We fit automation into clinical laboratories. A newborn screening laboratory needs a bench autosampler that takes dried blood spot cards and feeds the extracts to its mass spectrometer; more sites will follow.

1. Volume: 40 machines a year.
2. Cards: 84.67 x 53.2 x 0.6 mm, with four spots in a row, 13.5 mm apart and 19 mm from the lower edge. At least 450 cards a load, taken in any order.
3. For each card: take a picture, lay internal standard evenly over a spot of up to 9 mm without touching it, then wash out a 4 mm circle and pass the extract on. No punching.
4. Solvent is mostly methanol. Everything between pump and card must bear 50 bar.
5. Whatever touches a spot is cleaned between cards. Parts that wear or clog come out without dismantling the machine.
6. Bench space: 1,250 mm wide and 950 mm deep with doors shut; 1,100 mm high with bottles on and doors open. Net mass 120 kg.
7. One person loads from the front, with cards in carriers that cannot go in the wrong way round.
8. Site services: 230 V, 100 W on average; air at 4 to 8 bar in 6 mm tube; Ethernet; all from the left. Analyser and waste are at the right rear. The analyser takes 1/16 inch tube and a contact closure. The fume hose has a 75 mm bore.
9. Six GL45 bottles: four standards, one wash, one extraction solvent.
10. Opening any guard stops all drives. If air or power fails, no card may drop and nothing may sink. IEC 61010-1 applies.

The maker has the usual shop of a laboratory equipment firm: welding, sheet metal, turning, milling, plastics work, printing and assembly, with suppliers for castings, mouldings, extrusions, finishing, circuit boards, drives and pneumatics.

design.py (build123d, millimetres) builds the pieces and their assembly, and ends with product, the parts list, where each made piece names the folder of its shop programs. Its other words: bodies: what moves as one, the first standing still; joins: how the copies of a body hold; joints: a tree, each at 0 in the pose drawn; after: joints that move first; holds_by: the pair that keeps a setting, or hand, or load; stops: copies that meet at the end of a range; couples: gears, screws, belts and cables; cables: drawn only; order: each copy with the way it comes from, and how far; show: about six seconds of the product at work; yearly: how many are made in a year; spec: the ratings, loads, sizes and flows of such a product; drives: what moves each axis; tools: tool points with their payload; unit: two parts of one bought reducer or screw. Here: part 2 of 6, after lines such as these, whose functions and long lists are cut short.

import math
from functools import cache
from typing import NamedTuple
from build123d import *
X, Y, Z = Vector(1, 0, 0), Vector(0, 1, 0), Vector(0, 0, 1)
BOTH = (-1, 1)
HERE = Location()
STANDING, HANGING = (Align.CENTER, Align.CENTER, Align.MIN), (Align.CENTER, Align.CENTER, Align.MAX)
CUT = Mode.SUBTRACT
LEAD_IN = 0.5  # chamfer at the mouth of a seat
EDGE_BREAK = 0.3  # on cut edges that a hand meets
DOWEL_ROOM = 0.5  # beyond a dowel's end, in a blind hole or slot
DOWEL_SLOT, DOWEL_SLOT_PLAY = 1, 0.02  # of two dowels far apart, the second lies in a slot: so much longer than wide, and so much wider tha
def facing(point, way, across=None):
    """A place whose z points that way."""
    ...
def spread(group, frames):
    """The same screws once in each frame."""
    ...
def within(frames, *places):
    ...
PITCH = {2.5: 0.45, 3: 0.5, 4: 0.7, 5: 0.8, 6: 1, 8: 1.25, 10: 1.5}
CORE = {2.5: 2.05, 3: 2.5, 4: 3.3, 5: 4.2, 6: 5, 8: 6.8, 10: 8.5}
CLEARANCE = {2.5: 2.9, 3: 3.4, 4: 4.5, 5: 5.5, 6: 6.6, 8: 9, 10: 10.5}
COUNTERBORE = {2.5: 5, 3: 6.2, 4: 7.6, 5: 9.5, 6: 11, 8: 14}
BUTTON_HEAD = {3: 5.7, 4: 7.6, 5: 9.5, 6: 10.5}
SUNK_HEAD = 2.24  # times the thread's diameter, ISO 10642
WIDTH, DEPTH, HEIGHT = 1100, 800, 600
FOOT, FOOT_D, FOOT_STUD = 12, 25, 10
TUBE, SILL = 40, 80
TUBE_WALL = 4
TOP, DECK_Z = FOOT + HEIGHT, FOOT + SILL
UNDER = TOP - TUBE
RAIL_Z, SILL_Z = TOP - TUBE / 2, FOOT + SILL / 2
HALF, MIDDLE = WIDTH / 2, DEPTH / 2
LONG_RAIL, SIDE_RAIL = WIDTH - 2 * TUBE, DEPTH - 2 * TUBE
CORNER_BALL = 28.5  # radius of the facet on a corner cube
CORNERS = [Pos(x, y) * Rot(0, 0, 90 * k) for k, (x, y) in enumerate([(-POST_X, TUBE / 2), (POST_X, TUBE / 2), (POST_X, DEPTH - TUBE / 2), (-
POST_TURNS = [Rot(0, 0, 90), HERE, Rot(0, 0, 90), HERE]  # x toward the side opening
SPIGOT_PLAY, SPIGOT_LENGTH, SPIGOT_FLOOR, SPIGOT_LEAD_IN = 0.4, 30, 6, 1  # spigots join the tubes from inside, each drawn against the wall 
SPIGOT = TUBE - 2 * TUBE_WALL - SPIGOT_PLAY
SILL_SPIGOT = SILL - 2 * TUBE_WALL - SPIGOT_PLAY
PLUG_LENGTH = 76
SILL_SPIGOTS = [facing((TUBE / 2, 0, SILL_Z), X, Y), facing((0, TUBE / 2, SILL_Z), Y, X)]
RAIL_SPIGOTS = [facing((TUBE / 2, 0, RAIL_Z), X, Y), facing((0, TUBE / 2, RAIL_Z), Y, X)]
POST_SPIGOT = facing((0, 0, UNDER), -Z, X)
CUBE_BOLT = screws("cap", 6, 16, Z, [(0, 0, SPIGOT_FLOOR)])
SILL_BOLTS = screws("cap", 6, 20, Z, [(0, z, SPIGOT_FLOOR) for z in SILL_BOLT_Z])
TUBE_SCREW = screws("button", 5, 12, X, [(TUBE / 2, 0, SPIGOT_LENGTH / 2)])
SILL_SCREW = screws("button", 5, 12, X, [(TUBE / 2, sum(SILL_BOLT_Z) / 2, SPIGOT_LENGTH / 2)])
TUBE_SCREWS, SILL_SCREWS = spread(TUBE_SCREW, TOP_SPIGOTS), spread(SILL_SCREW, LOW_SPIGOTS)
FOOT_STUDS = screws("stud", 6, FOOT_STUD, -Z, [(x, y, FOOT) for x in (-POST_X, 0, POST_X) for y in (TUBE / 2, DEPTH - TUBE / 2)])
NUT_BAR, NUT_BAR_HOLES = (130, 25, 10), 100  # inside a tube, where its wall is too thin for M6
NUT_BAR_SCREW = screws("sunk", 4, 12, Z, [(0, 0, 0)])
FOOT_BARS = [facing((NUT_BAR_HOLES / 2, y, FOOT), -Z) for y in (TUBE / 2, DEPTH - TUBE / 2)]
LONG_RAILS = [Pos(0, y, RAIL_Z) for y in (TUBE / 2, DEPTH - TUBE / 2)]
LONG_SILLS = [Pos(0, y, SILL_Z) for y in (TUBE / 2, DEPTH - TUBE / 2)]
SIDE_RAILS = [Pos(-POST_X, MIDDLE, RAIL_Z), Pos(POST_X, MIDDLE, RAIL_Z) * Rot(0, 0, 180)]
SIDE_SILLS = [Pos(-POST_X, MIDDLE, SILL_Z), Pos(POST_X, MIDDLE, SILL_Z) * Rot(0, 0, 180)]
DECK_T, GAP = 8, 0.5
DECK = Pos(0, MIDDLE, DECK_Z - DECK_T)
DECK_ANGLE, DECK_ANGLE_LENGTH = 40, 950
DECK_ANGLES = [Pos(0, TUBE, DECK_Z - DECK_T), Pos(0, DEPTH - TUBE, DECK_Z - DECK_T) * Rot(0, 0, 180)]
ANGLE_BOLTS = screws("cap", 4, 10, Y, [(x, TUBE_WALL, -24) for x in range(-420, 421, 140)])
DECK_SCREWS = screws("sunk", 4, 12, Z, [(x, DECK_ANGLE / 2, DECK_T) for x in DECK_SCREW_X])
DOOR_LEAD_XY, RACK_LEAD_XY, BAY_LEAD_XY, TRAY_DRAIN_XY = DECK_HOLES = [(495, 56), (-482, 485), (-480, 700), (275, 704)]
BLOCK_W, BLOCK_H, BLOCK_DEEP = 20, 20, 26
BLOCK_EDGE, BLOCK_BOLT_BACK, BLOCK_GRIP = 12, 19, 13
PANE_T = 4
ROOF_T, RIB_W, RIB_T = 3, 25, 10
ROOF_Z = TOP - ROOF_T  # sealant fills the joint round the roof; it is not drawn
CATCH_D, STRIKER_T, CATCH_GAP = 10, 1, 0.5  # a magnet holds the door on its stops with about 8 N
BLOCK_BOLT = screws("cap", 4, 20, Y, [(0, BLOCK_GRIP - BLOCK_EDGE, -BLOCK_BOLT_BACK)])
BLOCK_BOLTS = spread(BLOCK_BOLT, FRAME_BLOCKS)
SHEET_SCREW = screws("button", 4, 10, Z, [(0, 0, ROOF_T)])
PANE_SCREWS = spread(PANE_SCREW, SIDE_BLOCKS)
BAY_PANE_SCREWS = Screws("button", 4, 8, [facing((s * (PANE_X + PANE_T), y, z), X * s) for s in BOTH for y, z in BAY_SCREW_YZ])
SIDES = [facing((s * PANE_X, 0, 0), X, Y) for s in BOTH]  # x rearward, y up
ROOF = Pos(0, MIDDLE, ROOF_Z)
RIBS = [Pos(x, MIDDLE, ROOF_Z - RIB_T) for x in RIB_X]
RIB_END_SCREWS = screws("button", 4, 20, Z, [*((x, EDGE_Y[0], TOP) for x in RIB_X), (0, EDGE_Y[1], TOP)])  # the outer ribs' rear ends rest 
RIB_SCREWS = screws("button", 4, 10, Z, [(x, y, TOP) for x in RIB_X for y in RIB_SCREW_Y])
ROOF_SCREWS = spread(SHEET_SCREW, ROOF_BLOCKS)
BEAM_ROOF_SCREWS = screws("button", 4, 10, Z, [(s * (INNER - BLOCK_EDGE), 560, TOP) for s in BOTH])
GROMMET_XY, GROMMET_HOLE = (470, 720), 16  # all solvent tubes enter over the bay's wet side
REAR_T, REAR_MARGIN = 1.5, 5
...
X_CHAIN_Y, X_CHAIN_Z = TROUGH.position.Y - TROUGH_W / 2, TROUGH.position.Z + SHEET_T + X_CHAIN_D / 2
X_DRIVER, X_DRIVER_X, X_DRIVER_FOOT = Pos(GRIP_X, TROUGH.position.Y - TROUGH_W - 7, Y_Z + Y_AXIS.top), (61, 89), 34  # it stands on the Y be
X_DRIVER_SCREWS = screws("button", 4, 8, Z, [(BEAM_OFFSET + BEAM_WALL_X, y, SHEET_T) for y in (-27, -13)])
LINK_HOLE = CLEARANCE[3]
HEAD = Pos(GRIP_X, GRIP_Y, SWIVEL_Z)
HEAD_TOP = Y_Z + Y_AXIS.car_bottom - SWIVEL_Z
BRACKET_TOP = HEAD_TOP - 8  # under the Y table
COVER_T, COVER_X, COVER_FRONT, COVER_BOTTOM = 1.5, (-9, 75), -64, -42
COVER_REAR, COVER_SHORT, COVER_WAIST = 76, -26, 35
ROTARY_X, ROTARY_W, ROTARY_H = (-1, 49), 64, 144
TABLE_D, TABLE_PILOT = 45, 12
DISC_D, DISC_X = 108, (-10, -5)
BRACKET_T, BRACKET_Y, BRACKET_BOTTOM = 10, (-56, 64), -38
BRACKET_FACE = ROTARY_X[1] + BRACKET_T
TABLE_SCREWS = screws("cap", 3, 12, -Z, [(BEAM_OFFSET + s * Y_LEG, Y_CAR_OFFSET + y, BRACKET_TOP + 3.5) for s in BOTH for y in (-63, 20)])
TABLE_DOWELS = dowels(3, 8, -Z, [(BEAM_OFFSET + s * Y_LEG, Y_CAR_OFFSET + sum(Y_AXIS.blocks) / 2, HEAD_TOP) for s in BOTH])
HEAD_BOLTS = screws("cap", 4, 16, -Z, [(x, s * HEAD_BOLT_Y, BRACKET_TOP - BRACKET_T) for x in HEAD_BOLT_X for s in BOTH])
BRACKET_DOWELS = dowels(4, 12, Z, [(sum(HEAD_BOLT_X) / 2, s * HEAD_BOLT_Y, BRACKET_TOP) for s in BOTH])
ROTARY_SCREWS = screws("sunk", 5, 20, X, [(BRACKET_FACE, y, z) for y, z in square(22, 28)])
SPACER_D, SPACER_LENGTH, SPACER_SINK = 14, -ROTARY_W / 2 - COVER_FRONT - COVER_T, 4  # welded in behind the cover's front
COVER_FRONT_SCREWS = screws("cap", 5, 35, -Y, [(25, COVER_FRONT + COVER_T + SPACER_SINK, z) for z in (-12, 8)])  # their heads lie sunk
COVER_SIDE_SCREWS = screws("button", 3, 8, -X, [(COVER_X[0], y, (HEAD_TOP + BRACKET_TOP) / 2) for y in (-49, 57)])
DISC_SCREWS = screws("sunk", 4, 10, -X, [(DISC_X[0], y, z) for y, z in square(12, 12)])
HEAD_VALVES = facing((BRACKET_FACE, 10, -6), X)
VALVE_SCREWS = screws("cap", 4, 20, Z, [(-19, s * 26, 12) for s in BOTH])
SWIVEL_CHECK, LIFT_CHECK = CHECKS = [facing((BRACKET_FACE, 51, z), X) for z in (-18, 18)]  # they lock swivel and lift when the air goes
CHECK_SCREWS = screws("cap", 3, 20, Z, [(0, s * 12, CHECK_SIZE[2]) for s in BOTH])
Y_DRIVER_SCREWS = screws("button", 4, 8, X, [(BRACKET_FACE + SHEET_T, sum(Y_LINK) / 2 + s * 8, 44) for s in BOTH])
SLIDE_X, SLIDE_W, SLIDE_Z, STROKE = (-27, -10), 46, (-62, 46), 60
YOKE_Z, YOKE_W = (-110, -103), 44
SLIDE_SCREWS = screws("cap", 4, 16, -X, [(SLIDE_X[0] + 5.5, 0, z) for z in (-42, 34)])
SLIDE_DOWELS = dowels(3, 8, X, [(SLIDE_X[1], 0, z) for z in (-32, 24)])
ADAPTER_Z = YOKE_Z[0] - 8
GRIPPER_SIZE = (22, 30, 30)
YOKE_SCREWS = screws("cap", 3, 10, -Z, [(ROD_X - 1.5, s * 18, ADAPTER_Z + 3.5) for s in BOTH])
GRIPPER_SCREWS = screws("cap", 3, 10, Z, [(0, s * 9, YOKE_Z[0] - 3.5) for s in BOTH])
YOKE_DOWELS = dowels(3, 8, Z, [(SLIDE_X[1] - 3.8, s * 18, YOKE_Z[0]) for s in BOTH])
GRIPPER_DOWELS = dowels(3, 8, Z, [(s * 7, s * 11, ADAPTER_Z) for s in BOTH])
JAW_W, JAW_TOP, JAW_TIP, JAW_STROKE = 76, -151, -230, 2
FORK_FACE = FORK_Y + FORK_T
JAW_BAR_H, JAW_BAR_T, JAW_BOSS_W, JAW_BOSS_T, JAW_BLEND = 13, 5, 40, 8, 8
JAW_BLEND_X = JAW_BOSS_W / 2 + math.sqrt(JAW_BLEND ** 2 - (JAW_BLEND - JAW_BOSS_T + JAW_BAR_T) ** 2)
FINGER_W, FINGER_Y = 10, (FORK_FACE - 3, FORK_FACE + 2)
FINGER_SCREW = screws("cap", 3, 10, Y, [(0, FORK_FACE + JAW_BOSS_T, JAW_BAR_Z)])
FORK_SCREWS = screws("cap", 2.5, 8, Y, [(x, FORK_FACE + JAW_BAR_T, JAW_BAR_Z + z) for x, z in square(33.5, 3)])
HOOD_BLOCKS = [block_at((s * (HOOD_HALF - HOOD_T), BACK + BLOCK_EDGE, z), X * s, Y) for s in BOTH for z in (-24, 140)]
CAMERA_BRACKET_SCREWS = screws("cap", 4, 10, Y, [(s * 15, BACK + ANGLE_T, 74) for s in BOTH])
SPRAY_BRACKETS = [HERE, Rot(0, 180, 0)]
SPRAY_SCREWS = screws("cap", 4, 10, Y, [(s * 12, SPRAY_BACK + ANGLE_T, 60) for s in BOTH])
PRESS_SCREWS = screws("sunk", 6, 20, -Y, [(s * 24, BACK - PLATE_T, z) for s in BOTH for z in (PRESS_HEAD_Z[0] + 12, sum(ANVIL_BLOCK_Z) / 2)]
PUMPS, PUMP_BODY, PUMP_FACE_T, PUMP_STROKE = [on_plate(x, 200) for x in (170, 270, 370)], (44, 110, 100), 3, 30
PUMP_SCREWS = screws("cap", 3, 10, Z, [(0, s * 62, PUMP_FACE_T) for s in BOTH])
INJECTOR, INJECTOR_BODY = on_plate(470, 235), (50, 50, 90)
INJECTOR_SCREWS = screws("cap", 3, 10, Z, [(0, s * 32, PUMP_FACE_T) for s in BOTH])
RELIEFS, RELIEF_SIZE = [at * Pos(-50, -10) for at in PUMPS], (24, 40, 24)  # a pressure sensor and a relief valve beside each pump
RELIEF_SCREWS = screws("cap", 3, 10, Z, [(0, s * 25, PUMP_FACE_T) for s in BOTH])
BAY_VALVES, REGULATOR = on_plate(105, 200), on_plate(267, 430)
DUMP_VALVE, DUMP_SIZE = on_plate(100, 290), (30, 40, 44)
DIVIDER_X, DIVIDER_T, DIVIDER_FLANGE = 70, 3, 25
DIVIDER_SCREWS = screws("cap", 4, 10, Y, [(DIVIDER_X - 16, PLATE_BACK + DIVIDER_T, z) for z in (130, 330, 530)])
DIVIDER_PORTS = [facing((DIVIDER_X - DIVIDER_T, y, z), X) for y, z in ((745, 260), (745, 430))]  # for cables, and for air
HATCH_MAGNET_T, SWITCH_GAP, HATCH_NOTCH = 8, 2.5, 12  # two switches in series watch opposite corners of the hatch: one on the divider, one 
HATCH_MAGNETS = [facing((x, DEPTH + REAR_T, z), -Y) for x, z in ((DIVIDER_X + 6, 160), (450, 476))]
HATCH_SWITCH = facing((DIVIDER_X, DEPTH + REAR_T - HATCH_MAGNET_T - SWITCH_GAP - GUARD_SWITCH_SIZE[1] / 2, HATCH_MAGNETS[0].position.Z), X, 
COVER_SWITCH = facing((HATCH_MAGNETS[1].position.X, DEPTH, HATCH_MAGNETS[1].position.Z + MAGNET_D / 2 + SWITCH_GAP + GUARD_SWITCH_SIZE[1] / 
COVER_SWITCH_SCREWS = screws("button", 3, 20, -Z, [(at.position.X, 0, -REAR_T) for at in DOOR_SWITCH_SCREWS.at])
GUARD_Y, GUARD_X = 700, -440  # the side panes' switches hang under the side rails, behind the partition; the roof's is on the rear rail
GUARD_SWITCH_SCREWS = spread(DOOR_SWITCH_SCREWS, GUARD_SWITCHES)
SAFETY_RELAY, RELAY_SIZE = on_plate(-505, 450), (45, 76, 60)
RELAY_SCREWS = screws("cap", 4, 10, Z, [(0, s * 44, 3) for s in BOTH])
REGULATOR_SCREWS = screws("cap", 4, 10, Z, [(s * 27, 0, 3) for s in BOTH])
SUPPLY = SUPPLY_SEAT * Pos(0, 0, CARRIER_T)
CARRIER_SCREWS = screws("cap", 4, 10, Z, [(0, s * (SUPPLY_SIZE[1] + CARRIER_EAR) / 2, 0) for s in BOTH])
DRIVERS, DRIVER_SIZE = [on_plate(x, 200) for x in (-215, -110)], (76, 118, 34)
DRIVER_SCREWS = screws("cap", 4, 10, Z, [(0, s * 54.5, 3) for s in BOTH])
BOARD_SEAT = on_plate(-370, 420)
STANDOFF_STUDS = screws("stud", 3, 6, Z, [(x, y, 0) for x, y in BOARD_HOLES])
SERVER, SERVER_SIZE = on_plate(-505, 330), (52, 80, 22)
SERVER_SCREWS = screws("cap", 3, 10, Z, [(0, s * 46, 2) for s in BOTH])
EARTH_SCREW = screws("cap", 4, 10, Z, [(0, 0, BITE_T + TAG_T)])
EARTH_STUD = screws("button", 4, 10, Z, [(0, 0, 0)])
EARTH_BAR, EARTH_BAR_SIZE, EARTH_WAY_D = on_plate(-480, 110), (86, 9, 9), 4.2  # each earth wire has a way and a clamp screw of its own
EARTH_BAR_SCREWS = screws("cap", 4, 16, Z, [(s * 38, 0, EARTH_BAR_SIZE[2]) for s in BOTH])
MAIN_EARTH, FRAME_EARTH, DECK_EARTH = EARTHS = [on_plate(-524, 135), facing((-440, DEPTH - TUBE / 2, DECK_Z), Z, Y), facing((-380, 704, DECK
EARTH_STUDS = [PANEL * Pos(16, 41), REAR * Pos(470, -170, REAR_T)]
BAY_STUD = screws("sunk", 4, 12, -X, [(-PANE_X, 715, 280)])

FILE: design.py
COVER_EARTHS = [at * Pos(0, 0, -t) * Rot(0, 180, 0) for at, t in zip(EARTH_STUDS + BAY_STUD.at, (PANEL_T, REAR_T, BAY_T))]
DRIP_SIZE, DRAIN_D = (426, 84, 18), 8
DRIP_TRAY = Pos(DIVIDER_X + 8 + DRIP_SIZE[0] / 2, 712, DECK_Z + SHOE_SIZE[2])
DRIP_ENDS = [Rot(0, 0, turn) * Pos(DRIP_SIZE[0] / 2, 0) for turn in (0, 180)]  # TIG-welded in, tight all round
TRAY_DRAIN = Pos(*TRAY_DRAIN_XY, DRIP_TRAY.position.Z)
LEAK_SENSOR, LEAK_SENSOR_SIZE = DRIP_TRAY * Pos(60, 20, TRAY_T), (24, 12)


# ======== Features that many pieces share; all are used inside a BuildPart

def slab(x, y, z, mode=Mode.ADD):
    """A box between two values on each axis; one number is a width about the origin."""
    spans = [sorted(v) if isinstance(v, tuple) else (-v / 2, v / 2) for v in (x, y, z)]
    with Locations([tuple(low for low, _ in spans)]):
        Box(*(high - low for low, high in spans), align=Align.MIN, mode=mode)


def rod(d, z0, z1, at=(HERE,), mode=Mode.ADD):
    with Locations(*[place * Pos(0, 0, min(z0, z1)) for place in at]):
        Cylinder(d / 2, abs(z1 - z0), align=STANDING, mode=mode)


def turned(*points, mode=Mode.ADD):
    """Revolves an outline of (diameter, z) about z."""
    with BuildSketch(Plane.XZ) as outline:
        Polygon(*[(d / 2, z) for d, z in points], align=None)
    revolve(outline.sketch, Axis.Z, mode=mode)


def seat(d, mouth, floor):
    """A bore on z with a lead-in at its mouth."""
    inward = math.copysign(LEAD_IN, floor - mouth)
    turned((0, mouth), (d + 2 * LEAD_IN, mouth), (d, mouth + inward), (d, floor), (0, floor), mode=CUT)


def seats(group, home):
    return [home.inverse() * at for at in group.at]


def clear_holes(group, home=HERE, sink=0, d=None):
    """Passages for these screws in the piece that lies at home; sink counterbores them."""
    at = seats(group, home)
    rod(d or CLEARANCE[group.d], -group.length, 0, at, CUT)
    if sink:
        rod(COUNTERBORE[group.d], 0, sink, at, CUT)
    if group.head == "sunk":
        with Locations(*at):
            Cone(group.d / 2, SUNK_HEAD * group.d / 2, (SUNK_HEAD - 1) * group.d / 2, align=HANGING, mode=CUT)


def tapped_holes(group, home=HERE, through=0):
    """Threads for these screws: blind, with the tap drill's run-out, or on through by so much past their tips."""
    at, pitch = seats(group, home), PITCH[group.d]
    rod(group.d, -group.length - (through or 1.5 * pitch), 0, at, CUT)
    if not through:
        rod(CORE[group.d], -group.length - 3.5 * pitch, 0, at, CUT)


def dowel_holes(group, home=HERE, through=0, tight=0):
    """Holes for these dowels: reamed blind, with the drill's run-out, or reamed through to so much past their ends."""
    at, past = seats(group, home), through or DOWEL_ROOM
    rod(group.d - tight, -past, group.length + past, at, CUT)
    if not through:
        rod(group.d - 0.2, -past - 1, group.length + past + 1, at, CUT)


def slot_seats(group, home=HERE):
    """The place of each pair's second dowel, with x toward the first."""
    at = seats(group, home)
    return [facing(second.position, Plane(second).z_dir, first.position - second.position) for first, second in zip(at[::2], at[1::2])]


def hole_and_slot(group, home=HERE, through=0):
    """For each pair of dowels that is pressed into the other piece: a reamed hole, and a slot that points at it and takes up the scatter of their distance."""
    past = through or DOWEL_ROOM
    dowel_holes(group._replace(at=group.at[::2]), home, through)
    for plane in map(Plane, slot_seats(group, home)):
        with BuildSketch(plane.offset(-past), mode=Mode.PRIVATE) as slot:
            SlotCenterToCenter(DOWEL_SLOT, group.d + DOWEL_SLOT_PLAY)
        extrude(slot.sketch, group.length + 2 * past, dir=plane.z_dir, mode=CUT)


def bent(plane, path, t, span):
    """A sheet whose middle follows a path in the plane, between two offsets from that plane."""
    sides = [Face(Wire(path.edges()).offset_2d(t / 2, side=side)) for side in (Side.LEFT, Side.RIGHT)]
    extrude(plane.offset(span[0]) * (sides[0] + sides[1]), span[1] - span[0], dir=plane.z_dir)


def corners(t, *points, r=None):
    """The middle line of a sheet that is bent at these points, at an inside radius of one thickness."""
    with BuildLine(mode=Mode.PRIVATE) as path:
        FilletPolyline(*points, radius=(r or t) + t / 2)
    return path.line


def tube(x, y, z):
    """A length of rectangular tube about its middle."""
    length = max(x, y, z)
    Box(x, y, z)
    Box(*(v if v == length else v - 2 * TUBE_WALL for v in (x, y, z)), mode=CUT)


# ======== Frame

def post(corner, turn):
    home = CORNERS[corner]
    with BuildPart() as post:
        with Locations((0, 0, (FOOT + UNDER) / 2)):
            tube(TUBE, TUBE, UNDER - FOOT)
        clear_holes(spread(SILL_BOLTS, SILL_SPIGOTS))
        clear_holes(spread(TUBE_SCREW, [turn * POST_SPIGOT]))
        tapped_holes(BLOCK_BOLTS, home, 1)
    return post.part


@cache
def make_left_post():
    return post(0, POST_TURNS[0])


@cache
def make_right_post():
    return post(1, POST_TURNS[1])


@cache
def make_front_rail():
    with BuildPart() as rail:
        tube(LONG_RAIL, TUBE, TUBE)
        clear_holes(TUBE_SCREWS, LONG_RAILS[0])
        for group in (BLOCK_BOLTS, FASCIA_SCREWS):
            tapped_holes(group, LONG_RAILS[0], 1)
    return rail.part


@cache
def make_rear_rail():
    with BuildPart() as rail:
        tube(LONG_RAIL, TUBE, TUBE)
        clear_holes(TUBE_SCREWS, LONG_RAILS[1])
        for group in (BLOCK_BOLTS, REAR_SCREWS, GUARD_SWITCH_SCREWS):
            tapped_holes(group, LONG_RAILS[1], 1)
    return rail.part


@cache
def make_side_rail():
    """Drilled for both sides."""
    with BuildPart() as rail:
        tube(TUBE, SIDE_RAIL, TUBE)
        clear_holes(TUBE_SCREWS, SIDE_RAILS[0])
        for home in SIDE_RAILS:
            tapped_holes(BLOCK_BOLTS, home, 1)
            clear_holes(HANGER_BOLTS, home)
            hole_and_slot(HANGER_DOWELS, home, 1)
            tapped_holes(GUARD_SWITCH_SCREWS, home, 1)
            clear_holes(spread(NUT_BAR_SCREW, HANGER_BARS), home)
    return rail.part


def long_sill(k, *groups):
    with BuildPart() as sill:
        tube(LONG_RAIL, TUBE, SILL)
        for group in (SILL_SCREWS, FOOT_STUDS, spread(NUT_BAR_SCREW, FOOT_BARS)):
            clear_holes(group, LONG_SILLS[k])
        for group in (spread(ANGLE_BOLTS, DECK_ANGLES), *groups):
            tapped_holes(group, LONG_SILLS[k], 1)
    return sill.part


@cache
def make_front_sill():
    return long_sill(0, BLOCK_BOLTS, spread(DOOR_SWITCH_SCREWS, [DOOR_SWITCH]))


@cache
def make_rear_sill():
    return long_sill(1, REAR_SCREWS, spread(EARTH_SCREW, [FRAME_EARTH]))


@cache
def make_side_sill():
    """Drilled for both sides."""
    with BuildPart() as sill:
        tube(TUBE, SIDE_RAIL, SILL)
        clear_holes(SILL_SCREWS, SIDE_SILLS[0])
        for home in SIDE_SILLS:
            tapped_holes(BLOCK_BOLTS, home, 1)
    return sill.part


@cache
def make_nut_bar():
    depth = (-TUBE_WALL - NUT_BAR[2], -TUBE_WALL)
    with BuildPart() as bar:
        slab(*NUT_BAR[:2], depth)
        rod(HANGER_BOLTS.d, *depth, [Pos(s * NUT_BAR_HOLES / 2, 0) for s in BOTH], CUT)
        tapped_holes(NUT_BAR_SCREW, through=3)
    return bar.part


@cache
def make_corner_cube():
    with BuildPart() as cube:
        Box(TUBE, TUBE, TUBE)
        with BuildPart(mode=CUT):  # the rounded outer corner
            slab((-TUBE, 0), (-TUBE, 0), (0, TUBE))
            Sphere(CORNER_BALL, rotation=(0, 0, 45), mode=CUT)
        tapped_holes(spread(CUBE_BOLT, [*RAIL_SPIGOTS, POST_SPIGOT]), Pos(0, 0, RAIL_Z))
    return cube.part


def spigot_blank(height, length, aside=0):
    with BuildSketch() as section:
        with Locations((SPIGOT_PLAY / 2, aside)):
            RectangleRounded(SPIGOT, height, 1.5)
    blank = extrude(section.sketch, length)
    chamfer(blank.edges().group_by(Axis.Z)[-1], SPIGOT_LEAD_IN)


@cache
def make_top_spigot():
    with BuildPart() as spigot:
        spigot_blank(SPIGOT, SPIGOT_LENGTH)
        clear_holes(CUBE_BOLT, sink=SPIGOT_LENGTH)
        tapped_holes(TUBE_SCREW, through=5)
    return spigot.part


@cache
def make_sill_spigot():
    with BuildPart() as spigot:
        spigot_blank(SILL_SPIGOT, SPIGOT_LENGTH)
        clear_holes(SILL_BOLTS, sink=SPIGOT_LENGTH)
        tapped_holes(SILL_SCREW)
    return spigot.part


@cache
def make_post_plug():
    with BuildPart() as plug:
        spigot_blank(SPIGOT, PLUG_LENGTH, SPIGOT_PLAY / 2)
        tapped_holes(spread(SILL_BOLTS, SILL_SPIGOTS), Pos(0, 0, FOOT))
        tapped_holes(FOOT_STUDS, CORNERS[0] * Pos(0, 0, FOOT))
    return plug.part


@cache
def make_deck_angle():
    with BuildPart() as angle:
        slab(DECK_ANGLE_LENGTH, (0, DECK_ANGLE), (-TUBE_WALL, 0))
        slab(DECK_ANGLE_LENGTH, (0, TUBE_WALL), (-DECK_ANGLE, 0))
        clear_holes(ANGLE_BOLTS)
        tapped_holes(DECK_SCREWS, through=1)
    return angle.part


@cache
def make_deck():
    with BuildPart() as deck:
        slab(LONG_RAIL - 2 * GAP, SIDE_RAIL - 2 * GAP, (0, DECK_T))
        clear_holes(spread(DECK_SCREWS, DECK_ANGLES), DECK)
        for group in (FLANGE_SCREWS, spread(PLATE_BOLTS, SHOES), spread(GUIDE_SCREWS, GUIDES), spread(RACK_STOP_SCREWS, [RACK_STOP]), spread(EARTH_SCREW, [DECK_EARTH])):
            tapped_holes(group, DECK, DECK_T)
        dowel_holes(SHOE_DOWELS, DECK, DECK_T)
        rod(GROMMET_HOLE, 0, DECK_T, [Pos(x, y - MIDDLE) for x, y in DECK_HOLES], CUT)
    return deck.part


@cache
def make_pane_block():
    with BuildPart() as block:
        slab(BLOCK_W, (-BLOCK_EDGE, BLOCK_H - BLOCK_EDGE), (-BLOCK_DEEP, 0))
        clear_holes(BLOCK_BOLT, sink=BLOCK_H)
        tapped_holes(SHEET_SCREW)
    return block.part


# ======== Panes, covers and partition

def side_pane(s):
    """Drawn with x rearward and y up, like the bay sides."""
    home = SIDES[s > 0]
    slab((TUBE + GAP, DEPTH - TUBE - GAP), (DECK_Z + GAP, UNDER - GAP), (0, s * PANE_T))
    for group in (PANE_SCREWS, BAY_PANE_SCREWS):
        clear_holes(group, home, d=5.5)


@cache
def make_left_pane():
    with BuildPart() as pane:
        side_pane(-1)
        with BuildSketch():  # notch for the connector plate
            with Locations((PANEL_Y + 10, PANEL_Z - 20)):
                RectangleRounded(PANEL_W + 24, PANEL_H + 44, 4)
        extrude(amount=-PANE_T, mode=CUT)
    return pane.part


@cache
def make_right_pane():
    with BuildPart() as pane:
        side_pane(1)
    return pane.part


def bay_side(s):
    home = SIDES[s > 0]
    slab((LOWER_WALL_Y, DEPTH - TUBE - 1), (DECK_Z + 1, UNDER - 1), (0, -s * BAY_T))
    clear_holes(BAY_SCREWS, home)
    tapped_holes(BAY_PANE_SCREWS, home, 1)
    slab((GUARD_Y - 4, GUARD_Y + 4), (UNDER - 9, UNDER), (0, -s * BAY_T), CUT)  # lets the pane's magnet up to its switch


@cache
def make_left_bay_side():
    with BuildPart() as side:
        bay_side(-1)
        slab((LOWER_WALL_Y, BELT_NOTCH_YZ[0]), (BELT_NOTCH_YZ[1], UNDER), (0, BAY_T), CUT)
        with BuildSketch():
            with Locations((PANEL_Y, PANEL_Z)):
                RectangleRounded(PANEL_W - 16, PANEL_H - 34, 4)
        extrude(amount=BAY_T, mode=CUT)
        tapped_holes(spread(PANEL_SCREWS, [PANEL]), SIDES[0], 1)
        clear_holes(BAY_STUD, SIDES[0])
    return side.part


@cache
def make_right_bay_side():
    with BuildPart() as side:
        bay_side(1)
    return side.part


@cache
def make_connector_plate():
    with BuildPart() as plate:
        with BuildSketch():
            RectangleRounded(PANEL_W, PANEL_H, 3)
            with Locations(INLET):
                RectangleRounded(*INLET_CUT, 1, mode=CUT)
            for at, d in ((DATA_SOCKET, DATA_CUT), (SIGNAL_SOCKET, SIGNAL_CUT), (AIR_INLET, AIR_CUT)):
                with Locations(at):
                    Circle(d / 2 + 0.1, mode=CUT)
        extrude(amount=-PANEL_T)
        clear_holes(PANEL_SCREWS)
        clear_holes(spread(EARTH_STUD, EARTH_STUDS[:1]), PANEL)
    return plate.part


@cache
def make_roof():
    with BuildPart() as roof:
        slab(LONG_RAIL - 2 * GAP, SIDE_RAIL - 2 * GAP, (0, ROOF_T))
        for group in (RIB_END_SCREWS, RIB_SCREWS, ROOF_SCREWS, BEAM_ROOF_SCREWS):
            clear_holes(group, ROOF)
        rod(GROMMET_HOLE, 0, ROOF_T, [Pos(*GROMMET_XY) * Pos(0, -MIDDLE)], CUT)
    return roof.part


@cache
def make_roof_rib():
    with BuildPart() as rib:
        slab(RIB_W, SIDE_RAIL - 2 * GAP, (0, RIB_T))
        clear_holes(RIB_END_SCREWS, RIBS[1])
        tapped_holes(RIB_SCREWS, RIBS[1], 4)
    return rib.part


@cache
def make_rear_cover():
    def seen(x, z):
        return (REAR.inverse() * Pos(x, DEPTH, z)).position

    with BuildPart() as cover:
        with BuildSketch():
            RectangleRounded(WIDTH - 2 * REAR_MARGIN, HEIGHT - 4 * REAR_MARGIN, 5)
            with Locations(seen(FAN.position.X, FAN.position.Z)):
                with GridLocations(1, VENT_PITCH, 1, 8):
                    SlotOverall(58, VENT_W, mode=CUT)
            with Locations(seen(EXHAUST.position.X, EXHAUST.position.Z)):
                Circle(EXHAUST_BORE / 2, mode=CUT)
            with Locations(seen(HATCH.position.X, HATCH.position.Z)):
                RectangleRounded(*HATCH_SIZE, 10, mode=CUT)
            with Locations(seen(HATCH_MAGNETS[1].position.X, HATCH_MAGNETS[1].position.Z)):  # lets the hatch's magnet up to its switch
                RectangleRounded(HATCH_NOTCH, MAGNET_D + 4, 3, mode=CUT)
                Rectangle(HATCH_NOTCH, HATCH_NOTCH, align=(Align.CENTER, Align.MAX), mode=CUT)
            with Locations(seen(*LINE_PORT_XZ)):
                Circle(GROMMET_HOLE / 2, mode=CUT)
                Rectangle(HALF - LINE_PORT_XZ[0], LINE_SLIT, align=(Align.MAX, Align.CENTER), mode=CUT)
        extrude(amount=REAR_T)
        clear_holes(REAR_SCREWS, REAR)
        clear_holes(spread(FAN_SCREWS, [FAN, EXHAUST]), REAR)
        clear_holes(spread(HATCH_SCREWS, [HATCH]), REAR, d=CLINCH_HOLE)
        clear_holes(spread(COVER_SWITCH_SCREWS, [COVER_SWITCH]), REAR)
        clear_holes(spread(EARTH_STUD, EARTH_STUDS[1:]), REAR)
    return cover.part


@cache
def make_hatch():
    with BuildPart() as hatch:
        with BuildSketch():
            RectangleRounded(HATCH_SIZE[0] + 2 * HATCH_LAP, HATCH_SIZE[1] + 2 * HATCH_LAP, 10)
        extrude(amount=HATCH_T)
        clear_holes(HATCH_SCREWS, d=5.5)
    return hatch.part


@cache
def make_divider():
    """Parts the solvents from the electrics; the fan's air passes over its top."""
    t = DIVIDER_T
    web, flange = DIVIDER_X - t / 2, PLATE_BACK + t / 2
    with BuildPart() as divider:
        bent(Plane.XY, corners(t, (DIVIDER_X - DIVIDER_FLANGE, flange), (web, flange), (web, DEPTH - GAP)), t, (DECK_Z + GAP, WALL_TOP))
        rod(CABLE_PORT_D, 0, t, DIVIDER_PORTS, CUT)
        clear_holes(DIVIDER_SCREWS)
        tapped_holes(spread(DOOR_SWITCH_SCREWS, [HATCH_SWITCH]), through=1)
    return divider.part


@cache
def make_lower_wall():
    t, ledge, back = WALL_T, LEDGE_Z - DECK_Z - WALL_T / 2, PLATE_FRONT - LOWER_WALL_Y - WALL_T / 2
    with BuildPart() as wall:
        bent(Plane.YZ, corners(t, (-WALL_FLANGE, t / 2), (t / 2, t / 2), (t / 2, ledge), (back, ledge), (back, ledge - WALL_FLANGE)), t, (GAP - BAY_X, BAY_X - GAP))
        clear_holes(FLANGE_SCREWS, LOWER_WALL)
        clear_holes(LEDGE_SCREWS, LOWER_WALL, d=CLINCH_HOLE)
    return wall.part


@cache
def make_upper_wall():
    """Drawn with y up, like the module plate behind it."""
    with BuildPart() as wall:
        slab(2 * (BAY_X - GAP), (LEDGE_Z + 1, WALL_TOP), (0, WALL_T))
        with BuildSketch():
            with Locations(*[(at.position.X, SWIVEL_Z) for at in STATIONS]):
                RectangleRounded(PORT_W, PORT_H, 1)
            with Locations(CABLE_PORT_XZ):
                Circle(CABLE_PORT_D / 2 + 2)
        extrude(amount=WALL_T, mode=CUT)
        clear_holes(WALL_SCREWS, UPPER_WALL)
    return wall.part


@cache
def make_module_plate():
    with BuildPart() as plate:
        slab(2 * BAY_X, (DECK_Z, WALL_TOP), (0, PLATE_T))
        with BuildSketch():
            with Locations(*[(at.position.X, SWIVEL_Z) for at in STATIONS]):
                RectangleRounded(PORT_W + 2, PORT_H + 2, 2)
            with Locations(CABLE_PORT_XZ):
                Circle(CABLE_PORT_D / 2)
            for places, body in ((PUMPS, PUMP_BODY), ([INJECTOR], INJECTOR_BODY)):
                with Locations(*[(at.position.X, at.position.Z) for at in places]):
                    RectangleRounded(body[0] + 2, body[1] + 2, 2)
            with Locations(*[(at.position.X, DECK_Z) for at in SHOES]):
                Rectangle(SHOE_SIZE[0] + 2, 2 * SHOE_SIZE[2])
        extrude(amount=PLATE_T, mode=CUT)
        for group, frames in ((PRESS_SCREWS, [PRESS]), (LEDGE_SCREWS, [HERE])):
            clear_holes(spread(group, frames), PLATE)
        for group, frames in ((WALL_SCREWS, [HERE]), (spread(BLOCK_BOLT, HOOD_BLOCKS), [CAMERA]), (CAMERA_BRACKET_SCREWS, [CAMERA]),
                              (spread(SPRAY_SCREWS, SPRAY_BRACKETS), [SPRAYER]), (PUMP_SCREWS, PUMPS), (INJECTOR_SCREWS, [INJECTOR]), (VALVE_SCREWS, [BAY_VALVES]),
                              (REGULATOR_SCREWS, [REGULATOR]), (DRIVER_SCREWS, DRIVERS), (STANDOFF_STUDS, [BOARD_SEAT]), (SERVER_SCREWS, [SERVER]),
                              (CARRIER_SCREWS, [SUPPLY]), (EARTH_SCREW, [MAIN_EARTH]), (EARTH_BAR_SCREWS, [EARTH_BAR]), (RELIEF_SCREWS, RELIEFS), (RELIEF_SCREWS, [DUMP_VALVE]),
                              (RELAY_SCREWS, [SAFETY_RELAY]), (DIVIDER_SCREWS, [HERE])):
            tapped_holes(spread(group, frames), PLATE, PLATE_T)
        tapped_holes(spread(SHOE_SCREWS, SHOES), PLATE)
        tapped_holes(BAY_SCREWS, PLATE)
    return plate.part

@cache
def make_plate_shoe():
    with BuildPart() as shoe:
        slab(*SHOE_SIZE[:2], (0, SHOE_SIZE[2]))
        clear_holes(SHOE_SCREWS)
        clear_holes(PLATE_BOLTS, sink=SHOE_SIZE[2])
        dowel_holes(SHOE_DOWEL, through=SHOE_SIZE[2])
    return shoe.part


# ======== Door and trays

@cache
def make_fascia():
    with BuildPart() as fascia:
        slab(LONG_RAIL - 2 * GAP, (0, STRIP_T), (HINGE_Z - UNDER, -GAP))
        clear_holes(spread(UPPER_LEAF_SCREWS, HINGES), FASCIA, d=5)
    return fascia.part


@cache
def make_fascia_angle():
    with BuildPart() as angle:
        slab(DOOR_W, (STRIP_T, STRIP_T + FASCIA_ANGLE), (-FASCIA_ANGLE_T, 0))
        slab(DOOR_W, (STRIP_T, STRIP_T + FASCIA_ANGLE_T), (-FASCIA_ANGLE, 0))
        clear_holes(FASCIA_SCREWS, FASCIA)
        clear_holes(spread(UPPER_LEAF_SCREWS, HINGES), FASCIA)
    return angle.part


@cache
def make_door_pane():
    with BuildPart() as pane:
        slab(DOOR_W, (0, DOOR_T), (0, DOOR_TOP - DOOR_BOTTOM))
        clear_holes(spread(LOWER_LEAF_SCREWS, HINGES), DOOR, d=5.5)
        clear_holes(BAR_SCREWS, d=5.5)
    return pane.part


@cache
def make_door_strip():
    """Spreads the hinge screws' load over the pane."""
    with BuildPart() as strip:
        slab(DOOR_W, (DOOR_T, DOOR_T + STRIP_T), (STRIP_BOTTOM - DOOR_BOTTOM, DOOR_TOP - DOOR_BOTTOM))
        clear_holes(spread(LOWER_LEAF_SCREWS, HINGES), DOOR)
    return strip.part


@cache
def make_door_bar():
    with BuildPart() as bar:
        with BuildSketch(Plane.YZ) as section:
            Polygon((BAR_FRONT, BAR_BOTTOM), (BAR_BACK, BAR_BOTTOM), (BAR_BACK, BAR_TOP), (BAR_FRONT, BAR_TOP), align=None)
            fillet(section.vertices().group_by(Axis.X)[0], 10)
            lead = BAR_TOP - 2 * LEAD_IN
            Polygon((0, 0), (BAR_SLOT, 0), (BAR_SLOT, lead), (BAR_SLOT + LEAD_IN, BAR_TOP), (-LEAD_IN, BAR_TOP), (0, lead), align=None, mode=CUT)
        extrude(amount=DOOR_W / 2, both=True)
        rod(BUTTON_HEAD[BAR_SCREWS.d] + 0.4, 0, BAR_BACK, BAR_SCREWS.at, CUT)  # the heads pass the back wall, and bear on the pane
        tapped_holes(BAR_SCREWS)
        rod(MAGNET_D + 0.1, 0, MAGNET_T, [MAGNET], CUT)
    return bar.part


@cache
def make_bottle_tray():
    t = TRAY_T
    wall, skirt = (TRAY_FLOOR - t) / 2, (TRAY_W - t) / 2
    curl = TRAY_H - t / 2 - (skirt - wall) / 2
    with BuildLine() as across:  # each side wall curls over into a skirt
        FilletPolyline((-wall, curl), (-wall, t / 2), (wall, t / 2), (wall, curl), radius=1.5 * t)
        for s in BOTH:
            TangentArc((s * wall, curl), (s * skirt, curl), tangent=(0, 1))
            Line((s * skirt, curl), (s * skirt, TRAY_SKIRT))
    with BuildPart() as tray:
        bent(Plane.XZ, across.line, t, (-TRAY_LENGTH / 2, TRAY_LENGTH / 2))
        ends = tray.faces().filter_by(Axis.Y)
        skirts = tray.faces().filter_by(Axis.Z).filter_by_position(Axis.Z, TRAY_SKIRT - t, TRAY_SKIRT + t)
        chamfer((ends + skirts).edges().filter_by(lambda edge: edge.length > 1.1 * t), EDGE_BREAK)
    return tray.part


@cache
def make_bottle_tray_end():
    """Stands between the tray's walls, and turns out into a lip."""
    t, half = TRAY_T, TRAY_FLOOR / 2 - TRAY_T
    with BuildPart() as end:
        bent(Plane.YZ, corners(t, (-t / 2, t), (-t / 2, TRAY_H + 3), (TRAY_LIP - t / 2, TRAY_H + 3 - TRAY_LIP_DROP), r=3.5 * t), t, (-half, half))
        fillet(end.edges().filter_by(Axis.Y).group_by(Axis.Z)[0], t)
    return end.part


@cache
def make_drip_tray():
    t, (length, width, height) = TRAY_T, DRIP_SIZE
    wall = (width - t) / 2
    with BuildPart() as tray:
        bent(Plane.YZ, corners(t, (-wall, height), (-wall, t / 2), (wall, t / 2), (wall, height)), t, (-length / 2, length / 2))
        rod(DRAIN_D + 0.2, 0, t, [DRIP_TRAY.inverse() * TRAY_DRAIN], CUT)
    return tray.part


@cache
def make_drip_tray_end():
    t = TRAY_T
    with BuildPart() as end:
        slab((-t, 0), DRIP_SIZE[1] - 2 * t, (t, DRIP_SIZE[2]))
        fillet(end.edges().filter_by(Axis.X).group_by(Axis.Z)[0], t)
    return end.part


# ======== Racks

def comb_grooves(face, height):
    """V-grooves that take the cards' edges, in the face at that z; toward the comb's top they run deeper, into funnels."""
    out, slope = math.copysign(1, face), FUNNEL / FUNNEL_H
    with BuildSketch(Plane.XZ) as grooves:
        with Locations(*[(x, face) for x in SLOT_Y]):
            Rectangle(GROOVE * math.sqrt(2), GROOVE * math.sqrt(2), rotation=45)
    extrude(grooves.sketch, -height, mode=CUT)
    root, deep = face - out * (GROOVE + FUNNEL), GROOVE + FUNNEL
    half, edge = deep / math.sqrt(1 - slope ** 2), SLOT_PITCH / 2  # as a right-angled cutter leaves it on that slope
    ridge = root + out * deep * edge / half
    with BuildSketch(Plane.XZ.offset(-height)) as mouths:
        teeth = [point for x in SLOT_Y for point in ((x, root), (x + edge, ridge))]
        Polygon((SLOT_Y[0] - half, face), *teeth[:-1], (SLOT_Y[-1] + half, face), align=None)
    extrude(mouths.sketch, 2 * FUNNEL_H, dir=(0, -FUNNEL_H, out * FUNNEL), mode=CUT)


@cache
def make_side_comb():
    with BuildPart() as comb:
        slab(RACK_LENGTH, (0, RACK_H), (0, COMB_T))
        comb_grooves(COMB_T, RACK_H)
        clear_holes(COMB_SCREWS, SIDE_COMBS[0])
        dowel_holes(COMB_DOWELS, SIDE_COMBS[0], 1.5)
    return comb.part


@cache
def make_centre_comb():
    with BuildPart() as comb:
        slab(RACK_LENGTH, (0, RACK_H - BASE_T), 2 * COMB_T)
        for s in BOTH:
            comb_grooves(s * COMB_T, RACK_H - BASE_T)
        for group in (CENTRE_SCREWS, FRONT_SCREWS, BACK_SCREWS):
            tapped_holes(group, CENTRE_COMB)
    return comb.part


def guide_channel(play):
    half = (GUIDE_W + play) / 2
    slab((GUIDE_X - half, GUIDE_X + half), 2 * RACK_REAR, (0, GUIDE_T + play), CUT)


@cache
def make_rack_base():
    with BuildPart() as base:
        with BuildSketch():
            Rectangle(BASE_W, RACK_LENGTH)
            with GridLocations(2 * LANE_X, 1, 2, 1):
                RectangleRounded(*BASE_WINDOW, 6, mode=CUT)
        extrude(amount=BASE_T)
        guide_channel(GUIDE_PLAY)
        clear_holes(CENTRE_SCREWS)
        for group in (COMB_SCREWS, FRONT_SCREWS, BACK_SCREWS):
            tapped_holes(group)
    return base.part


@cache
def make_rack_front():
    face = -RACK_LENGTH / 2
    roll = face - GRIP_REACH - FRONT_T + 2
    with BuildPart() as front:
        with BuildSketch(Plane.YZ):
            Polygon((face, 0), (face, RACK_H), (roll, RACK_H), (roll, RACK_H - FRONT_T), (face - FRONT_T, RACK_H - FRONT_T), (face - FRONT_T, 0), align=None)
            with Locations((roll, RACK_H - GRIP_R)):
                Circle(GRIP_R)
                Circle(GRIP_R - 4, mode=CUT)
        extrude(amount=RACK_W / 2, both=True)
        clear_holes(FRONT_SCREWS)
        dowel_holes(COMB_DOWELS, through=3)
    return front.part


@cache
def make_rack_back():
    with BuildPart() as back:
        slab(RACK_W, (RACK_LENGTH / 2, RACK_REAR), (0, RACK_H))
        guide_channel(3 * GUIDE_PLAY)
        rod(PIN_D + PIN_PLAY, -BACK_T, 0, [RACK_PIN], CUT)
        clear_holes(BACK_SCREWS)
        dowel_holes(COMB_DOWELS, through=1)
    return back.part


@cache
def make_rack_guide():
    half, end = GUIDE_W / 2, GUIDE_LENGTH / 2
    with BuildPart() as guide:
        with BuildSketch():
            side = [(1, -end), (half, GUIDE_POINT - end), (half, end)]
            Polygon(*side, *[(-x, y) for x, y in reversed(side)], align=None)
        extrude(amount=GUIDE_T)
        clear_holes(GUIDE_SCREWS)
    return guide.part


@cache
def make_rack_stop():
    length, thick, height = RACK_STOP_SIZE
    racks = [RACK_STOP.inverse() * at for at in RACKS]
    with BuildPart() as stop:
        slab(length, (0, thick), (0, height))
        rod(CATCH_D + 3, 0, STRIKER_T + CATCH_GAP, within(racks, RACK_CATCH), CUT)
        rod(CATCH_D + 0.1, 0, STRIKER_T + CATCH_GAP + MAGNET_T, within(racks, RACK_CATCH), CUT)
        rod(PIN_D, 0, thick, within(racks, RACK_PIN), CUT)
        rod(SWITCH_D, 0, thick, within(racks, RACK_SENSE), CUT)
        clear_holes(RACK_STOP_SCREWS)
    return stop.part


# ======== Gantry

def beam(m):
    """A channel that carries the rails under its roof, each against a shoulder."""
    roof = m.top - m.roof
    slab(2 * m.half, (m.bottom, m.top), (-m.length, 0))
    slab(2 * (m.half - m.wall), (m.bottom, roof), (-m.length, 0), CUT)
    slab(2 * m.gauge - m.guide.width, (roof - m.land, roof), (-m.length, 0))
    tapped_holes(rail_screws(m), through=4)
    for bolts, pins in ((near_bolts(m), near_dowels(m)), (far_bolts(m), far_dowels(m))):
        tapped_holes(bolts)
        dowel_holes(pins, through=1.5)
    for at, deep in switch_seats(m):
        rod(SWITCH_D, -deep, 0, [at], CUT)


@cache
def make_x_beam():
    with BuildPart() as channel:
        beam(X_AXIS)
        tapped_holes(spread(TROUGH_SCREWS, [TROUGH]), X_AXIS.home)
    return channel.part


@cache
def make_y_beam():
    with BuildPart() as channel:
        beam(Y_AXIS)
        for s in BOTH:
            slab((s * (Y_AXIS.half - BEAM_SEAM_DEEP), s * Y_AXIS.half), BEAM_SEAM_Y, (-Y_AXIS.length, 0), CUT)
        clear_holes(BEAM_BOLTS, sink=5)
        dowel_holes(BEAM_DOWELS)
        for group, frame in ((DUCT_SCREWS, DUCT), (X_DRIVER_SCREWS, X_DRIVER)):
            tapped_holes(spread(group, [frame]), Y_AXIS.home)
    return channel.part


def bearing_plate(m, top):
    slab(2 * m.half, (m.bottom, top), (0, BEARING_PLATE_T))
    rod(BEARING_OPENING, 0, BEARING_LIP, mode=CUT)
    seat(FIXED_BEARING[1], BEARING_PLATE_T, BEARING_LIP)
    clear_holes(near_bolts(m), sink=BEARING_PLATE_T)
    hole_and_slot(near_dowels(m))
    for group in (MOTOR_PLATE_SCREWS, near_buffers(m), band_screws(m)):
        tapped_holes(group)


def end_plate(m, top):
    """Drawn on its inner face."""
    home = Pos(0, 0, -m.length)
    with BuildSketch(mode=Mode.PRIVATE) as outline:
        with Locations((0, m.bottom)):
            Rectangle(2 * m.half, top - m.bottom, align=(Align.CENTER, Align.MIN))
    blank = extrude(outline.sketch, -m.far_plate)
    chamfer(blank.edges().group_by(Axis.Z)[0], LEAD_IN)
    seat(FLOATING_BEARING[1], -m.far_plate, 0)
    clear_holes(far_bolts(m), home, sink=m.far_plate)
    hole_and_slot(far_dowels(m), home)
    for group in (far_buffers(m), band_screws(m)):
        tapped_holes(group, home)


def hanger_holes(home):
    clear_holes(HANGER_BOLTS, home)
    dowel_holes(HANGER_DOWELS, home, 1)
    tapped_holes(BEAM_ROOF_SCREWS, home)


@cache
def make_x_bearing_plate():
    with BuildPart() as plate:
        bearing_plate(X_AXIS, ROOF_Z - X_Z)
        hanger_holes(X_AXIS.home)
    return plate.part


@cache
def make_x_end_plate():
    with BuildPart() as plate:
        end_plate(X_AXIS, ROOF_Z - X_Z)
        hanger_holes(X_AXIS.home * Pos(0, 0, -X_LENGTH))
    return plate.part


@cache
def make_y_bearing_plate():
    with BuildPart() as plate:
        bearing_plate(Y_AXIS, Y_AXIS.top)
    return plate.part


@cache
def make_y_end_plate():
    m = Y_AXIS
    with BuildPart() as plate:
        end_plate(m, m.top)
        rod(2.6, -m.far_plate, 4 - m.far_plate, [Pos(s * END_PLATE_PITS[0], END_PLATE_PITS[1]) for s in BOTH], CUT)
        tapped_holes(END_PLATE_SCREWS, Pos(0, 0, -m.length))
    return plate.part


def carriage(m):
    """A block under the guides, with a boss for the nut at the motor's end, a channel for the screw, and a leg on each side of the band."""
    boss = nut_boss(m)
    slab(2 * (m.half - m.wall - CARRIAGE_PLAY), (m.car_bottom, block_face(m)), m.car)
    slab(m.nut.flange - 7 if m is Y_AXIS else m.nut.flange - 2, (m.car_bottom, m.nut.flats / 2), boss)
    slab(m.band + 2, (m.car_bottom, m.bottom + BAND_PLAY), m.car, CUT)
    with BuildSketch(Plane.XZ.offset(m.screw / 2 + 2)) as channel:
        with Locations((0, boss[0] + CHANNEL_RUN_IN)):
            RectangleRounded(m.screw + 4, boss[0] + CHANNEL_RUN_IN - m.car[0] + 10, 5.5, align=(Align.CENTER, Align.MAX))
    extrude(channel.sketch, -m.top * 2, mode=CUT)
    seat(m.nut.body, boss[1], boss[0])
    clear_holes(block_screws(m), sink=20)
    tapped_holes(nut_screws(m))


X_CARRIAGE, Y_CARRIAGE = (m.home * carriage_at(m) for m in MODULES)


@cache
def make_x_carriage():
    with BuildPart() as block:
        carriage(X_AXIS)
        tapped_holes(SADDLE_SCREWS)
        dowel_holes(SADDLE_DOWELS)
    return block.part


@cache
def make_x_saddle():
    """Under the X band; the Y beam hangs from it."""
    with BuildPart() as saddle:
        slab(2 * SADDLE_HALF, SADDLE_Y, (-BEAM_OFFSET - Y_AXIS.half, Y_AXIS.half - BEAM_OFFSET))
        clear_holes(SADDLE_SCREWS, sink=5)
        hole_and_slot(SADDLE_DOWELS, through=5)
        tapped_holes(spread(BEAM_BOLTS, [Y_AXIS.home]), X_CARRIAGE, 5)
        hole_and_slot(spread(BEAM_DOWELS, [Y_AXIS.home]), X_CARRIAGE, 5)
    return saddle.part


@cache
def make_y_carriage():
    with BuildPart() as block:
        carriage(Y_AXIS)
        tapped_holes(spread(TABLE_SCREWS, [HEAD]), Y_CARRIAGE)
        dowel_holes(spread(TABLE_DOWELS, [HEAD]), Y_CARRIAGE)
    return block.part


def band_slots(m):
    """At the motor's end, where the band is pulled taut."""
    with BuildSketch(Plane.XZ.offset(-m.bottom), mode=Mode.PRIVATE) as slots:
        with Locations(*[(at.position.X, at.position.Z) for at in band_screws(m).at[:2]]):
            SlotCenterToCenter(2, CLEARANCE[3], rotation=90)
    extrude(slots.sketch, BAND_T, mode=CUT)


@cache
def make_x_band():
    m = X_AXIS
    with BuildPart() as band:
        slab(m.band, (m.bottom - BAND_T, m.bottom), (-m.length - m.far_plate, BEARING_PLATE_T))
        clear_holes(band_screws(m))
        band_slots(m)
    return band.part


@cache
def make_y_band():
    """Two tabs turn up in front of the end plate."""
    m, t, (x, y) = Y_AXIS, BAND_T, END_PLATE_SCREW_XY
    front, under = -m.length - m.far_plate - t / 2, m.bottom - t / 2
    with BuildPart() as band:
        slab(m.band, (m.bottom - t, m.bottom), (front + 3, BEARING_PLATE_T))
        for s in BOTH:
            bent(Plane.YZ, corners(t, (under, front + 5), (under, front), (y + 4, front)), t, (s * x - 4, s * x + 4))
        clear_holes(END_PLATE_SCREWS)
        band_slots(m)
    return band.part


def drive_outline(inset=0):
    with BuildSketch(mode=Mode.PRIVATE) as outline:
        with Locations((sum(MOTOR_PLATE_X) / 2, 0)):
            RectangleRounded(MOTOR_PLATE_X[1] - MOTOR_PLATE_X[0] - 2 * inset, 2 * (MOTOR_PLATE_HALF - inset), 7 - inset)
    return outline.sketch


@cache
def make_motor_plate():
    """Carries the motor on slots, and clamps the outer rings of the screw's bearings."""
    home = Pos(0, 0, BEARING_PLATE_T)
    with BuildPart() as plate:
        with BuildSketch():
            add(drive_outline())
            Circle(BEARING_OPENING / 2, mode=CUT)
            with Locations((BELT_CENTRES, 0)):
                SlotCenterToCenter(TENSION, MOTOR_PILOT + 0.3, mode=CUT)
                with GridLocations(MOTOR_HOLES, MOTOR_HOLES, 2, 2):
                    SlotCenterToCenter(TENSION, CLEARANCE[4], mode=CUT)
        extrude(amount=MOTOR_PLATE_T)
        clear_holes(MOTOR_PLATE_SCREWS, home)
        tapped_holes(BELT_COVER_SCREWS, home, 1)
    return plate.part


@cache
def make_belt_cover():
    home = Pos(0, 0, MOTOR_PLATE_FACE)
    with BuildPart() as cover:
        extrude(drive_outline(), BELT_COVER_H)
        extrude(drive_outline(BELT_COVER_WALL), BELT_COVER_H - BELT_COVER_WALL, mode=CUT)
        rod(12, 0, BELT_COVER_H, [Pos(at.position.X, 0) for at in BELT_COVER_SCREWS.at])  # bosses inside the belt's loop
        clear_holes(BELT_COVER_SCREWS, home, sink=BELT_COVER_H)
    return cover.part


@cache
def make_chain_duct():
    t = DUCT_T
    wall, floor, lid = DUCT_X[1] - t / 2, DUCT_BOTTOM + t / 2, Y_AXIS.top + t / 2
    start = DUCT_Y[0] + 2 * t
    with BuildPart() as duct:
        bent(Plane.XZ, corners(t, (DUCT_X[0], floor), (wall, floor), (wall, lid), (Y_AXIS.half - Y_AXIS.wall - 2, lid)), t, (-DUCT_Y[1], -start))
        for span in ((DUCT_Y[0], DUCT_LID[0]), (DUCT_LID[1], DUCT_Y[1])):  # open to the leads in front, and clear of the X carriage behind
            slab((0, 2 * wall), span, (Y_AXIS.top - 2 * t - 2, 2 * lid), CUT)
        bent(Plane.XY, corners(t, (DUCT_X[0], DUCT_Y[0] + t / 2), (wall, DUCT_Y[0] + t / 2), (wall, start + 5)), t, (DUCT_BOTTOM + 2 * t, DUCT_CAP_TOP))
        clear_holes(DUCT_SCREWS)
        rod(LINK_HOLE, floor - t, floor + t, [Pos(Y_CHAIN_X - BEAM_OFFSET, RACK_Y + sum(Y_LINK) / 2 + s * 7) for s in BOTH], CUT)
        rod(LINK_HOLE, -t, t, [facing((wall, (a + b) / 2, FEED_TIE_Z), X) for a, b in zip(FEED_Y, FEED_Y[1:])], CUT)  # for the leads' ties
    return duct.part


@cache
def make_chain_trough():
    """Open in front, where the moving link's leads leave it."""
    t = SHEET_T
    with BuildPart() as trough:
        bent(Plane.YZ, corners(t, (-TROUGH_W, t / 2), (-t / 2, t / 2), (-t / 2, TROUGH_H)), t, TROUGH_X)
        clear_holes(TROUGH_SCREWS)
        rod(LINK_HOLE, 0, t, [Pos(sum(X_LINK) / 2 + s * 7, X_CHAIN_R - TROUGH_W / 2) for s in BOTH], CUT)
    return trough.part


@cache
def make_x_chain_driver():
    """Reaches from the Y beam's top, over the trough's edge, onto the chain's moving link."""
    t, link = SHEET_T, Vector(sum(X_LINK) / 2, X_CHAIN_Y - X_CHAIN_R - X_DRIVER.position.Y, X_CHAIN_Z + X_CHAIN_D / 2 - X_DRIVER.position.Z)
    with BuildPart() as driver:
        bent(Plane.YZ, corners(t, (-X_DRIVER_FOOT, t / 2), (0, t / 2), (0, link.Z + t / 2), (link.Y + X_CHAIN_D / 2, link.Z + t / 2)), t, X_DRIVER_X)
        clear_holes(X_DRIVER_SCREWS)
        rod(LINK_HOLE, 0, t, [Pos(link + X * s * 7) for s in BOTH], CUT)
    return driver.part


@cache
def make_y_chain_driver():
    """Reaches from the head bracket, past the Y beam, onto the chain's moving link."""
    t, step, rise = SHEET_T, 62, BEAM_OFFSET + Y_AXIS.half + 7
    seat, top = BRACKET_FACE + t / 2, Y_CHAIN_Z[1] + (Y_CHAIN_D + t) / 2 - SWIVEL_Z
    with BuildPart() as driver:
        bent(Plane.XZ, corners(t, (seat, 36), (seat, step), (rise, step), (rise, top), (Y_CHAIN_X + 10, top)), t, (-Y_LINK[1], -Y_LINK[0]))
        clear_holes(Y_DRIVER_SCREWS)
        rod(LINK_HOLE, top - t, top + t, [Pos(Y_CHAIN_X, sum(Y_LINK) / 2 + s * 7) for s in BOTH], CUT)
    return driver.part


# ======== Head

@cache
def make_y_table():
    """Under the Y band; the head hangs from it."""
    with BuildPart() as table:
        slab((COVER_X[0] + COVER_T, BEAM_OFFSET + Y_LEG + 6), BRACKET_Y, (BRACKET_TOP, HEAD_TOP))
        clear_holes(TABLE_SCREWS, sink=4)
        for group in (TABLE_DOWELS, BRACKET_DOWELS):
            hole_and_slot(group, through=5)
        tapped_holes(HEAD_BOLTS, through=3)
        tapped_holes(COVER_SIDE_SCREWS)
    return table.part


@cache
def make_head_bracket():
    with BuildPart() as bracket:
        slab((COVER_X[0] + COVER_T, BRACKET_FACE), BRACKET_Y, (BRACKET_TOP - BRACKET_T, BRACKET_TOP))
        slab((ROTARY_X[1], BRACKET_FACE), BRACKET_Y, (BRACKET_BOTTOM, BRACKET_TOP))
        clear_holes(HEAD_BOLTS)
        dowel_holes(BRACKET_DOWELS, through=5)
        clear_holes(ROTARY_SCREWS)
        for group in (spread(VALVE_SCREWS, [HEAD_VALVES]), spread(CHECK_SCREWS, CHECKS), Y_DRIVER_SCREWS):
            tapped_holes(group, through=5)
    return bracket.part


@cache
def make_head_cover():
    t = COVER_T
    left, right, front = COVER_X[0] + t / 2, COVER_X[1] - t / 2, COVER_FRONT + t / 2
    with BuildPart() as cover:
        bent(Plane.XY, corners(t, (left, COVER_REAR), (left, front), (right, front), (right, COVER_SHORT)), t, (COVER_BOTTOM, HEAD_TOP))
        with BuildSketch(Plane.YZ.offset(left)):  # open round the disc, and where the jaws swing by
            Circle(DISC_D / 2 + 2)
            with Locations((COVER_BOTTOM + 2, COVER_WAIST)):
                Rectangle(2 * COVER_REAR, 2 * COVER_REAR, align=(Align.MIN, Align.MAX))
            with Locations((COVER_BOTTOM - 3, COVER_BOTTOM / 2)):
                Rectangle(10, 2 * COVER_REAR, align=(Align.MIN, Align.MAX))
        extrude(amount=t, both=True, mode=CUT)
        rod(COUNTERBORE[COVER_FRONT_SCREWS.d], SPACER_SINK, SPACER_SINK + t, COVER_FRONT_SCREWS.at, CUT)
        clear_holes(COVER_SIDE_SCREWS)
    return cover.part


@cache
def make_cover_spacer():
    """Drawn about the seat of its screw's head."""
    bore, sink, foot = CLEARANCE[COVER_FRONT_SCREWS.d], COUNTERBORE[COVER_FRONT_SCREWS.d], SPACER_SINK - SPACER_LENGTH
    with BuildPart() as spacer:
        turned((bore, foot), (SPACER_D - 1, foot), (SPACER_D, foot + 0.5), (SPACER_D, SPACER_SINK), (sink, SPACER_SINK), (sink, 0), (bore, 0))
    return spacer.part


DISC = facing((DISC_X[0], 0, 0), X)


@cache
def make_swivel_disc():
    t = DISC_X[1] - DISC_X[0]
    with BuildPart() as disc:
        turned((0, 0), (DISC_D - 1, 0), (DISC_D, 0.5), (DISC_D, t - 0.5), (DISC_D - 1, t), (TABLE_PILOT - 0.04, t), (TABLE_PILOT - 0.04, t + 1.6), (TABLE_PILOT - 0.84, t + 2), (0, t + 2))
        clear_holes(DISC_SCREWS, DISC)
        tapped_holes(SLIDE_SCREWS, DISC, 2)
        hole_and_slot(SLIDE_DOWELS, DISC, 2)
    return disc.part


@cache
def make_gripper_adapter():
    with BuildPart() as adapter:
        with BuildSketch(Plane.XY.offset(ADAPTER_Z)):
            with Locations(((SLIDE_X[0] + GRIPPER_SIZE[0] / 2) / 2, 0)):
                RectangleRounded(GRIPPER_SIZE[0] / 2 - SLIDE_X[0], SLIDE_W, 2)
        extrude(amount=YOKE_Z[0] - ADAPTER_Z)
        clear_holes(YOKE_SCREWS, sink=4)
        clear_holes(GRIPPER_SCREWS, sink=4)
        for group in (YOKE_DOWELS, GRIPPER_DOWELS):
            dowel_holes(group, through=5)
    return adapter.part

@cache
def make_jaw_bar():
    height = (JAW_TOP - JAW_BAR_H, JAW_TOP)
    with BuildPart() as bar:
        slab(JAW_W, (FORK_FACE, FORK_FACE + JAW_BAR_T), height)
        slab(2 * JAW_BLEND_X, (FORK_FACE, FORK_FACE + JAW_BOSS_T), height)
        rod(2 * JAW_BLEND, *height, [Pos(s * JAW_BLEND_X, FORK_FACE + JAW_BAR_T + JAW_BLEND) for s in BOTH], CUT)  # the boss blends into the ends
        slab(FINGER_W + 0.1, FINGER_Y, height, CUT)  # the finger keys into this groove
        clear_holes(FINGER_SCREW)
        clear_holes(FORK_SCREWS)
    return bar.part
